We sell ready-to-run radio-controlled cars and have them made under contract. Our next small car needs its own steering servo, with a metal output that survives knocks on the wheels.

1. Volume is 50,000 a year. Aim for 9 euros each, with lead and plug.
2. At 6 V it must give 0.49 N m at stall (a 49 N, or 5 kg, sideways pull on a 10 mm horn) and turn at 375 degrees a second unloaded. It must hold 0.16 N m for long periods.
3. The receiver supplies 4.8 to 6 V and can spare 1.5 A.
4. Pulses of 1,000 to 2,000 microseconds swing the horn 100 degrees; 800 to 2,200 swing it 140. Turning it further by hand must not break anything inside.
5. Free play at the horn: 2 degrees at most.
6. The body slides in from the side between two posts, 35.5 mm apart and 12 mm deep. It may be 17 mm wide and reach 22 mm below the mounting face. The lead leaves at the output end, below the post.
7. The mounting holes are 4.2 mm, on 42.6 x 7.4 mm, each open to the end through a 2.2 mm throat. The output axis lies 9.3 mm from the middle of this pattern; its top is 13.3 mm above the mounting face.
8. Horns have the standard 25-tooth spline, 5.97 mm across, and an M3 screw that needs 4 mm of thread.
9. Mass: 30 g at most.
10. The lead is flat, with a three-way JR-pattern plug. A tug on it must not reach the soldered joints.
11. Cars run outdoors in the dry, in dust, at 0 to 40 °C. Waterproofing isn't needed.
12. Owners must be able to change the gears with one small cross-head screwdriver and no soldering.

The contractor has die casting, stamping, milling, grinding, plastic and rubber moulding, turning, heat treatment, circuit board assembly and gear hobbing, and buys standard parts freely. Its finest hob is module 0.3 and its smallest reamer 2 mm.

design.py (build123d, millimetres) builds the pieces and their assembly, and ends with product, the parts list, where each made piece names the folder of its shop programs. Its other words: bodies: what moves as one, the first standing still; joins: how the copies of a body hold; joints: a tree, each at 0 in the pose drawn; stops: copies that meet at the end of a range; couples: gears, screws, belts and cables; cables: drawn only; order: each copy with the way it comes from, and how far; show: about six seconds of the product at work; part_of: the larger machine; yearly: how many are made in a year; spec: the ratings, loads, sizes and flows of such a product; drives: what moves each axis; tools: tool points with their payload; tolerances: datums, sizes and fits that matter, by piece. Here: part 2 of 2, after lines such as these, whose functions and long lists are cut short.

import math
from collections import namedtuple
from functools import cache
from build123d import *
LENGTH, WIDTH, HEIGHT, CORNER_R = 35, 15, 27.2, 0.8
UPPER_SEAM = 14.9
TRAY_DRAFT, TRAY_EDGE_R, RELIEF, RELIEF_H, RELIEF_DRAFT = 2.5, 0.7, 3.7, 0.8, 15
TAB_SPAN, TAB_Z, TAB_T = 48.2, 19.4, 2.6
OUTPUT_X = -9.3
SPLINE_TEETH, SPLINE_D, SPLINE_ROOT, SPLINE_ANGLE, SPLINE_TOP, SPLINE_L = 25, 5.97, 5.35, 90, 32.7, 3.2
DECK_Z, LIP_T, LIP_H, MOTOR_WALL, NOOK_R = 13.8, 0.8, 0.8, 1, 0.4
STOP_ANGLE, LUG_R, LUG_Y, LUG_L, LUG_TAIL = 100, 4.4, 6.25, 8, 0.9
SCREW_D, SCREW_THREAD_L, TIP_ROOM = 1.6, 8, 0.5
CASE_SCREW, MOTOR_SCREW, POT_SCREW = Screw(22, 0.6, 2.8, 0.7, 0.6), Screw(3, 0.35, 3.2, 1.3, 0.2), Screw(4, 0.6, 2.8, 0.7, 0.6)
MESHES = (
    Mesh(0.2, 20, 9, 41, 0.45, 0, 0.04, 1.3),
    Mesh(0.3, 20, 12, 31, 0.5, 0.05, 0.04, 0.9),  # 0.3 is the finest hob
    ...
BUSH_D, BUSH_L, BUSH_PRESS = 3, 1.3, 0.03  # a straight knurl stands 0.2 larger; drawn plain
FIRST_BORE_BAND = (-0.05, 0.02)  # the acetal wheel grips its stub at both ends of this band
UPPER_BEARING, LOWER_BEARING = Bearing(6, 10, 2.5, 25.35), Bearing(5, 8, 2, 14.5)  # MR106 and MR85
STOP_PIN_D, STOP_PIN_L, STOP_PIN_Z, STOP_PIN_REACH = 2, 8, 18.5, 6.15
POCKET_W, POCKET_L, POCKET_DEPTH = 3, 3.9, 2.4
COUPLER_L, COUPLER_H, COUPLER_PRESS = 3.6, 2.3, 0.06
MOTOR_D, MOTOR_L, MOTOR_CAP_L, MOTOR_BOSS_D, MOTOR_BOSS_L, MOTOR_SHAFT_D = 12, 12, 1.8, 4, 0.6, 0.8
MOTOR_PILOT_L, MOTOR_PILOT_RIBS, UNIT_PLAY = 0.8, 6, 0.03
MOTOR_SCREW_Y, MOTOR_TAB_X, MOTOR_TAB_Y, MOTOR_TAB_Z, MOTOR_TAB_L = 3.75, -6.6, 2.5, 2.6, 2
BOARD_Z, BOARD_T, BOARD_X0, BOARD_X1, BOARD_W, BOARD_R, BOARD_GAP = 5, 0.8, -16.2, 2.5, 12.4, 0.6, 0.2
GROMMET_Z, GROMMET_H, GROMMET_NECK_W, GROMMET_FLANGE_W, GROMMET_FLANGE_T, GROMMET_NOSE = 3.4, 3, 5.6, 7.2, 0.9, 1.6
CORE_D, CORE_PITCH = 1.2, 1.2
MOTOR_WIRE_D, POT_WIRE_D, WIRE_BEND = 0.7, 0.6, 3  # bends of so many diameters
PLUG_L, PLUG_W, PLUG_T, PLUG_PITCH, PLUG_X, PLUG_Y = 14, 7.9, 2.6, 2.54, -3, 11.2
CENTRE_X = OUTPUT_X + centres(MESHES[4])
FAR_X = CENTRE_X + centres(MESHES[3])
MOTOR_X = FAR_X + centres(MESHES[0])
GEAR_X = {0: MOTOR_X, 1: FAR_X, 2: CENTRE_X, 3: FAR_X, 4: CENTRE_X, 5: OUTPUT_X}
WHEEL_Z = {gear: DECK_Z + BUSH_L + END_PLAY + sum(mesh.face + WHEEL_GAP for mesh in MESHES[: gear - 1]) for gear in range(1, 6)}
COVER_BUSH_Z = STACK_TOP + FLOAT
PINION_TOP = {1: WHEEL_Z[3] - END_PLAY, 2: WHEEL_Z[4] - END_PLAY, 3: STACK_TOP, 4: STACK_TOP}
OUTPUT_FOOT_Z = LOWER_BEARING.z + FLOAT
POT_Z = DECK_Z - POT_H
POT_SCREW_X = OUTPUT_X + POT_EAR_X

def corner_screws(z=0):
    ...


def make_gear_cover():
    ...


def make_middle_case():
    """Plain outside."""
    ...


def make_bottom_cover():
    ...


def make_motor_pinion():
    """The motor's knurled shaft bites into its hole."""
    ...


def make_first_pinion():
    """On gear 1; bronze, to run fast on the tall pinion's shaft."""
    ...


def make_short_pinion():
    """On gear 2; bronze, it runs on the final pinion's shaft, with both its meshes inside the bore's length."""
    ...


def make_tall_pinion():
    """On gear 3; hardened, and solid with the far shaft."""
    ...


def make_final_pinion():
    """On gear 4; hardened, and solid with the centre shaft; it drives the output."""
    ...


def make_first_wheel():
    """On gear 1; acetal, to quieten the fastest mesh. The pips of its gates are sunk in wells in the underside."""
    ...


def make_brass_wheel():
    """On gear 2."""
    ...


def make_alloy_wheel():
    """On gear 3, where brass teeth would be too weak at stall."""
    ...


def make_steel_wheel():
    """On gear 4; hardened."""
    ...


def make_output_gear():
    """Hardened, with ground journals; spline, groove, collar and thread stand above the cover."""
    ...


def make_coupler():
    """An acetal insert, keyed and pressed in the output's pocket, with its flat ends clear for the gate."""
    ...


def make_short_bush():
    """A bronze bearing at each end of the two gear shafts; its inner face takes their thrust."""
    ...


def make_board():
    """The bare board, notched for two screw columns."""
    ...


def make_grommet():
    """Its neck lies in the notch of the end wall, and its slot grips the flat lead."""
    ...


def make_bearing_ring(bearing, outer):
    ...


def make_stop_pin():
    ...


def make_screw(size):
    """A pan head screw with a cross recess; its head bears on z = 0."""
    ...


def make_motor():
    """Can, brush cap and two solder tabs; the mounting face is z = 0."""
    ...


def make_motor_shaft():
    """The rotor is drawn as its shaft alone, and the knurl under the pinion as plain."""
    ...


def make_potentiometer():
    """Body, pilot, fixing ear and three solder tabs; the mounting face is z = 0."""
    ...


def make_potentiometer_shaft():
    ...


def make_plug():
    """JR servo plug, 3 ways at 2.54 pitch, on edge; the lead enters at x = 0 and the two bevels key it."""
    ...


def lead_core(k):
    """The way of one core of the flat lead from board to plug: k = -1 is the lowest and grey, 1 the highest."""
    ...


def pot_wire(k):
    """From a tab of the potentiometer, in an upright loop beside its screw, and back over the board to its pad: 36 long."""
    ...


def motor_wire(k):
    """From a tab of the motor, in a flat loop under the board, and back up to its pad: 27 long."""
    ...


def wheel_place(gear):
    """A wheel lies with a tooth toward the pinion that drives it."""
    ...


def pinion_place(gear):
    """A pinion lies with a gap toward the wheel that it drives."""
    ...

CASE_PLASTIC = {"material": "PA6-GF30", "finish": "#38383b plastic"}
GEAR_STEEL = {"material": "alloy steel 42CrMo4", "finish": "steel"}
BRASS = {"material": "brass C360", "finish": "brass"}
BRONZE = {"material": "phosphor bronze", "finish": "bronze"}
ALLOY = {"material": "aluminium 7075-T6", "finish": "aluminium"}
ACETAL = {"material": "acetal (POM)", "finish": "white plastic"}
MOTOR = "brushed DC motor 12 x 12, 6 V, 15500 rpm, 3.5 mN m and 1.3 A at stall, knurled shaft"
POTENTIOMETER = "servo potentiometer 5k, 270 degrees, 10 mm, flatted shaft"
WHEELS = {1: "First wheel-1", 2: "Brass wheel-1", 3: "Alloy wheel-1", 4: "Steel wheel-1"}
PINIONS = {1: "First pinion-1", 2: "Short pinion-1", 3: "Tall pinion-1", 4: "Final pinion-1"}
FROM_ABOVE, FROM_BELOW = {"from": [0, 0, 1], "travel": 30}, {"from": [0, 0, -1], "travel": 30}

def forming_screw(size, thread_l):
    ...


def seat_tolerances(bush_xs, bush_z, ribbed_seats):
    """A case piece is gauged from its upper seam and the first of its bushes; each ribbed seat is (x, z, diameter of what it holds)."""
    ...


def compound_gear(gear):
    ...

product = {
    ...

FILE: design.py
    "pieces": {
        "Gear cover": {"folder": "gear_cover", **CASE_PLASTIC},
        "Middle case": {"folder": "middle_case", **CASE_PLASTIC},
        "Bottom cover": {"folder": "bottom_cover", **CASE_PLASTIC},
        "Output gear": {"folder": "output_gear", **GEAR_STEEL},
        "Motor pinion": {"folder": "motor_pinion", **BRASS},
        "First wheel": {"folder": "first_wheel", **ACETAL},
        "Brass wheel": {"folder": "brass_wheel", **BRASS},
        "Alloy wheel": {"folder": "alloy_wheel", **ALLOY},
        "Steel wheel": {"folder": "steel_wheel", **GEAR_STEEL},
        "First pinion": {"folder": "first_pinion", **BRONZE},
        "Short pinion": {"folder": "short_pinion", **BRONZE},
        "Tall pinion": {"folder": "tall_pinion", **GEAR_STEEL},
        "Final pinion": {"folder": "final_pinion", **GEAR_STEEL},
        "Short bush": {"folder": "short_bush", **BRONZE},
        "Coupler": {"folder": "coupler", **ACETAL},
        "Control board": {"folder": "control_board", "material": "FR4", "finish": "green"},
        "Grommet": {"folder": "grommet", "material": "rubber NBR", "finish": "black rubber"},
        "Stop pin": {"bought": f"slotted spring pin {STOP_PIN_D} x {STOP_PIN_L}, ISO 8752, hardened", "material": "spring steel", "finish": "blackened steel"},
        "Upper bearing outer ring": {"bought": "ball bearing MR106 6 x 10 x 2.5", "material": "bearing steel 100Cr6", "finish": "steel", "grams": 0.4},
        "Upper bearing inner ring": {"bought": "ball bearing MR106 6 x 10 x 2.5", "material": "bearing steel 100Cr6", "finish": "steel", "grams": 0.2},
        "Lower bearing outer ring": {"bought": "ball bearing MR85 5 x 8 x 2", "material": "bearing steel 100Cr6", "finish": "steel", "grams": 0.17},
        "Lower bearing inner ring": {"bought": "ball bearing MR85 5 x 8 x 2", "material": "bearing steel 100Cr6", "finish": "steel", "grams": 0.1},
        "Motor": {"bought": MOTOR, "material": "steel", "finish": "zinc steel", "grams": 7,
                  "threads": [{"male": False, "d": SCREW_D, "pitch": MOTOR_SCREW.pitch, "from": [0, k * MOTOR_SCREW_Y, 0], "to": [0, k * MOTOR_SCREW_Y, -MOTOR_SCREW.length]} for k in (-1, 1)]},
        "Motor rotor": {"bought": MOTOR, "material": "steel", "finish": "steel"},
        "Potentiometer": {"bought": POTENTIOMETER, "material": "PBT-GF30", "finish": "black plastic", "grams": 0.8},
        "Potentiometer shaft": {"bought": POTENTIOMETER, "material": "brass", "finish": "brass", "grams": 0.12},
        "Case screw": forming_screw(CASE_SCREW, SCREW_THREAD_L),
        "Motor screw": {"bought": f"ISO7045 M{SCREW_D}x{MOTOR_SCREW.length}"},
        "Potentiometer screw": forming_screw(POT_SCREW, POT_SCREW.length),
        "Plug": {"bought": "JR servo plug, 3 crimped contacts at 2.54, 6 V DC, 3 A", "material": "PBT-GF30", "finish": "black plastic", "grams": 0.5},
    },
    # The inner rings are a close slip fit on the output, and count as one with it
    "bodies": {
        "case": ["Middle case-1"],
        "output": ["Output gear-1", "Stop pin-1", "Upper bearing inner ring-1", "Lower bearing inner ring-1", "Coupler-1", "Potentiometer shaft-1"],
        **{f"gear {gear}": [PINIONS[gear], WHEELS[gear]] for gear in WHEELS},
        "rotor": ["Motor rotor-1", "Motor pinion-1"],
    },
    "joins": [
        *[[WHEELS[gear], PINIONS[gear], "press"] for gear in WHEELS],
        ["Motor pinion-1", "Motor rotor-1", "press"],
        ["Stop pin-1", "Output gear-1", "press"],
        ["Upper bearing outer ring-1", "Gear cover-1", "press"],
        ["Lower bearing outer ring-1", "Middle case-1", "press"],
        ["Short bush-1", "Gear cover-1", "press"],
        ["Short bush-2", "Gear cover-1", "press"],
        ["Short bush-3", "Middle case-1", "press"],
        ["Short bush-4", "Middle case-1", "press"],
        ["Motor-1", "Middle case-1", "press"],
        ["Coupler-1", "Output gear-1", "press"],
        ["Potentiometer shaft-1", "Coupler-1", "press"],
        *[[f"Motor screw-{k}", "Motor-1", "glue"] for k in (1, 2)],  # threadlocker
    ],
    "tolerances": {
        "Gear cover": seat_tolerances((CENTRE_X, FAR_X), COVER_BUSH_Z + BUSH_L / 2, [(OUTPUT_X, UPPER_BEARING.z + UPPER_BEARING.width / 2, UPPER_BEARING.outside)]),
        # The finest mesh lies between the far bush and the motor, so the deck is gauged from that bush
        "Middle case": seat_tolerances((FAR_X, CENTRE_X), DECK_Z + BUSH_L / 2, [(OUTPUT_X, LOWER_BEARING.z + LOWER_BEARING.width / 2, LOWER_BEARING.outside),
                                                                                (MOTOR_X, DECK_Z + MOTOR_PILOT_L, MOTOR_BOSS_D)]),
        "First wheel": {"features": [{"at": [0, 0, MESHES[0].face / 2], "size": FIRST_BORE_BAND}]},
    },
    "joints": [
        # The range runs from stop to stop; pulses of 800 to 2200 microseconds use 70 degrees each way.
        {"name": "output", "type": "hinge", "on": "case", "moves": "output", "at": [OUTPUT_X, 0, UPPER_BEARING.z + UPPER_BEARING.width / 2], "axis": [0, 0, 1], "range": [-STOP_ANGLE, STOP_ANGLE]},
        *[{"name": f"gear {gear}", "type": "hinge", "on": "case", "moves": f"gear {gear}", "at": [GEAR_X[gear], 0, (WHEEL_Z[gear] + PINION_TOP[gear]) / 2], "axis": [0, 0, 1]} for gear in WHEELS],
        {"name": "rotor", "type": "hinge", "on": "case", "moves": "rotor", "at": [MOTOR_X, 0, DECK_Z], "axis": [0, 0, 1]},
    ],
    "stops": [{"joint": "output", "at": k * STOP_ANGLE, "between": ["Stop pin-1", "Middle case-1"]} for k in (-1, 1)],
    "couples": [
        {"follows": "gear 4", "drive": "output", "ratio": -MESHES[4].wheel / MESHES[4].pinion, "between": [PINIONS[4], "Output gear-1"]},
        *[{"follows": f"gear {gear}", "drive": f"gear {gear + 1}", "ratio": -MESHES[gear].wheel / MESHES[gear].pinion,
           "between": [PINIONS[gear], WHEELS[gear + 1]]} for gear in (3, 2, 1)],
        {"follows": "rotor", "drive": "gear 1", "ratio": -MESHES[0].wheel / MESHES[0].pinion, "between": ["Motor pinion-1", WHEELS[1]]},
    ],
    # Peak is the stall torque: 3.5 mN m x 241.3 x 0.58 = 0.49 N m, with friction 0.11; freshly greased the train gives about 0.68.
    # Without load the grease slows the motor to 15100 rpm, and 15100 / 241.3 = 375 degrees a second.
    "drives": [{"joint": "output", "by": ["Motor-1", "Motor rotor-1"], "rated": 0.16, "peak": 0.49, "speed": 375, "brake": False}],
    "tools": [{"on": "Output gear-1", "at": [OUTPUT_X, 0, SPLINE_TOP], "payload_kg": 5}],
    # Rails: VS, 4.8 to 6 V and 1.3 A at stall, from the receiver through the plug and the two black cores to J1;
    #        +3V3, 5 mA, from the regulator U2, for the controller U1 and the potentiometer.
    # Command: the pulse comes by the grey core to J1 and through R1 to U1.
    # Motor: the bridge Q1 to Q4 (5 A), its upper gates driven by Q5 and Q6, by two wires from M1.
    # Potentiometer: U1's converter, by three wires from RV1.
    # There is no brake and no stop input: cutting VS at the receiver stops the drive.
    # U1 is programmed through TP1; its firmware is no part of this design, but must short the motor
    # until it turns at less than 3 % of full speed before reversing it
    # The lead is one flat cable, drawn as its three cores; all wires but the plug's are soldered
    "cables": [
        *[{"d": CORE_D, "finish": colour, "through": lead_core(k)} for k, colour in ((-1, "#bdbdbd plastic"), (0, "#28282c plastic"), (1, "#28282c plastic"))],
        *[{"d": POT_WIRE_D, "finish": colour, "through": pot_wire(k)} for k, colour in ((-1, "red plastic"), (0, "yellow plastic"), (1, "green plastic"))],
        *[{"d": MOTOR_WIRE_D, "finish": colour, "through": motor_wire(k)} for k, colour in ((-1, "red plastic"), (1, "orange plastic"))],
    ],
    # The servo is built up in its gear cover, which lies upside down in a nest. Teeth, shafts and bushes get
    # 0.1 g of a lithium grease with PTFE, NLGI 1, that is safe for plastics. Against dust, the same grease goes
    # into both seams as they close, and last into the gap round the output shaft.
    # The potentiometer, set to its middle, centres itself in the coupler before its screw is driven.
    # The lead comes with its plug and is threaded through the grommet. It and the five inner wires are soldered
    # to the board while that lies beside the case; the plug is listed last, where the wound lead ends
    "order": [
        {"put": ["Gear cover-1"]},
        {"put": ["Short bush-1", "Short bush-2"], **FROM_BELOW},
        {"put": ["Upper bearing outer ring-1", "Upper bearing inner ring-1"], **FROM_BELOW},
        {"group": "output", "steps": [
            {"put": ["Output gear-1"]},
            {"put": ["Stop pin-1"], "from": [-1, 0, 0], "travel": 15},
            {"put": ["Coupler-1"], **FROM_BELOW},
        ]},
        {"put": ["@output"], **FROM_BELOW},
        *[step for gear in (4, 3, 2, 1) for step in (compound_gear(gear), {"put": [f"@gear {gear}"], **FROM_BELOW})],
        {"group": "motor", "steps": [{"put": ["Motor-1", "Motor rotor-1"]}, {"put": ["Motor pinion-1"], **FROM_ABOVE}]},
        {"group": "deck", "steps": [
            {"put": ["Middle case-1"]},
            {"put": ["Short bush-3", "Short bush-4"], **FROM_ABOVE},
            {"put": ["Lower bearing outer ring-1", "Lower bearing inner ring-1"], **FROM_ABOVE},
            {"put": ["@motor"], **FROM_BELOW},
            {"put": ["Motor screw-1", "Motor screw-2"], **FROM_ABOVE},
        ]},
        {"put": ["@deck"], **FROM_BELOW},
        {"put": ["Potentiometer-1", "Potentiometer shaft-1"], **FROM_BELOW},
        {"put": ["Potentiometer screw-1"], **FROM_BELOW},
        {"put": ["Control board-1"], **FROM_BELOW},
        {"put": ["Grommet-1"], **FROM_BELOW},
        {"put": ["Bottom cover-1"], **FROM_BELOW},
        {"put": [f"Case screw-{n}" for n in (1, 2, 3, 4)], **FROM_BELOW},
        {"put": ["Plug-1"], "from": [0, 1, 0], "travel": 10},
    ],
    "show": [
        {"move": {"output": 50}, "seconds": 0.8},
        {"move": {"output": -50}, "seconds": 1.2},
        {"move": {"output": 70}, "seconds": 1.4},
        {"move": {"output": -70}, "seconds": 1.6},
        {"move": {"output": 0}, "seconds": 1},
    ],
    "spec": {
        "grams": 29.3,
        "size": [TAB_SPAN, None, SPLINE_TOP],
        "volts": 6,
        "watts": 8,
        "mates": [["Output gear-1", "M3"]],
        "loads": [{"joint": "output", "newton_metres": 0.49}],
    },
}

if __name__ == "__main__":
    assembly = Compound(children=[
        Location() * make_middle_case(),  # Middle case-1
        Location() * make_gear_cover(),  # Gear cover-1
        Location() * make_bottom_cover(),  # Bottom cover-1
        Pos(OUTPUT_X, 0) * make_output_gear(),  # Output gear-1
        Location((OUTPUT_X - STOP_PIN_REACH, 0, STOP_PIN_Z), (0, 90, 0)) * make_stop_pin(),  # Stop pin-1
        Pos(OUTPUT_X, 0, UPPER_BEARING.z) * make_bearing_ring(UPPER_BEARING, True),  # Upper bearing outer ring-1
        Pos(OUTPUT_X, 0, UPPER_BEARING.z) * make_bearing_ring(UPPER_BEARING, False),  # Upper bearing inner ring-1
        Pos(OUTPUT_X, 0, LOWER_BEARING.z) * make_bearing_ring(LOWER_BEARING, True),  # Lower bearing outer ring-1
        Pos(OUTPUT_X, 0, LOWER_BEARING.z) * make_bearing_ring(LOWER_BEARING, False),  # Lower bearing inner ring-1
        pinion_place(0) * make_motor_pinion(),  # Motor pinion-1
        wheel_place(1) * make_first_wheel(),  # First wheel-1
        pinion_place(1) * make_first_pinion(),  # First pinion-1
        wheel_place(2) * make_brass_wheel(),  # Brass wheel-1
        pinion_place(2) * make_short_pinion(),  # Short pinion-1
        wheel_place(3) * make_alloy_wheel(),  # Alloy wheel-1
        pinion_place(3) * make_tall_pinion(),  # Tall pinion-1
        wheel_place(4) * make_steel_wheel(),  # Steel wheel-1
        pinion_place(4) * make_final_pinion(),  # Final pinion-1
        *[Pos(x, 0, z) * make_short_bush() for z in (COVER_BUSH_Z, DECK_Z) for x in (CENTRE_X, FAR_X)],  # Short bush
        Pos(OUTPUT_X, 0, OUTPUT_FOOT_Z + POCKET_DEPTH - COUPLER_H) * make_coupler(),  # Coupler-1
        Pos(MOTOR_X, 0, DECK_Z) * make_motor(),  # Motor-1
        Pos(MOTOR_X, 0, DECK_Z) * make_motor_shaft(),  # Motor rotor-1
        *[Pos(MOTOR_X, k * MOTOR_SCREW_Y, UPPER_SEAM) * make_screw(MOTOR_SCREW) for k in (-1, 1)],  # Motor screw
        Pos(OUTPUT_X, 0, DECK_Z) * make_potentiometer(),  # Potentiometer-1
        Pos(OUTPUT_X, 0, DECK_Z) * make_potentiometer_shaft(),  # Potentiometer shaft-1
        Location((POT_SCREW_X, 0, POT_Z), (180, 0, 0)) * make_screw(POT_SCREW),  # Potentiometer screw-1
        Pos(Z=BOARD_Z) * make_board(),  # Control board-1
        Pos(-LENGTH / 2, 0, GROMMET_Z) * make_grommet(),  # Grommet-1
        *[place * Rot(X=180) * make_screw(CASE_SCREW) for place in corner_screws(RELIEF_H)],  # Case screw
        Pos(PLUG_X, PLUG_Y, PLUG_W / 2) * make_plug(),  # Plug-1
    ])
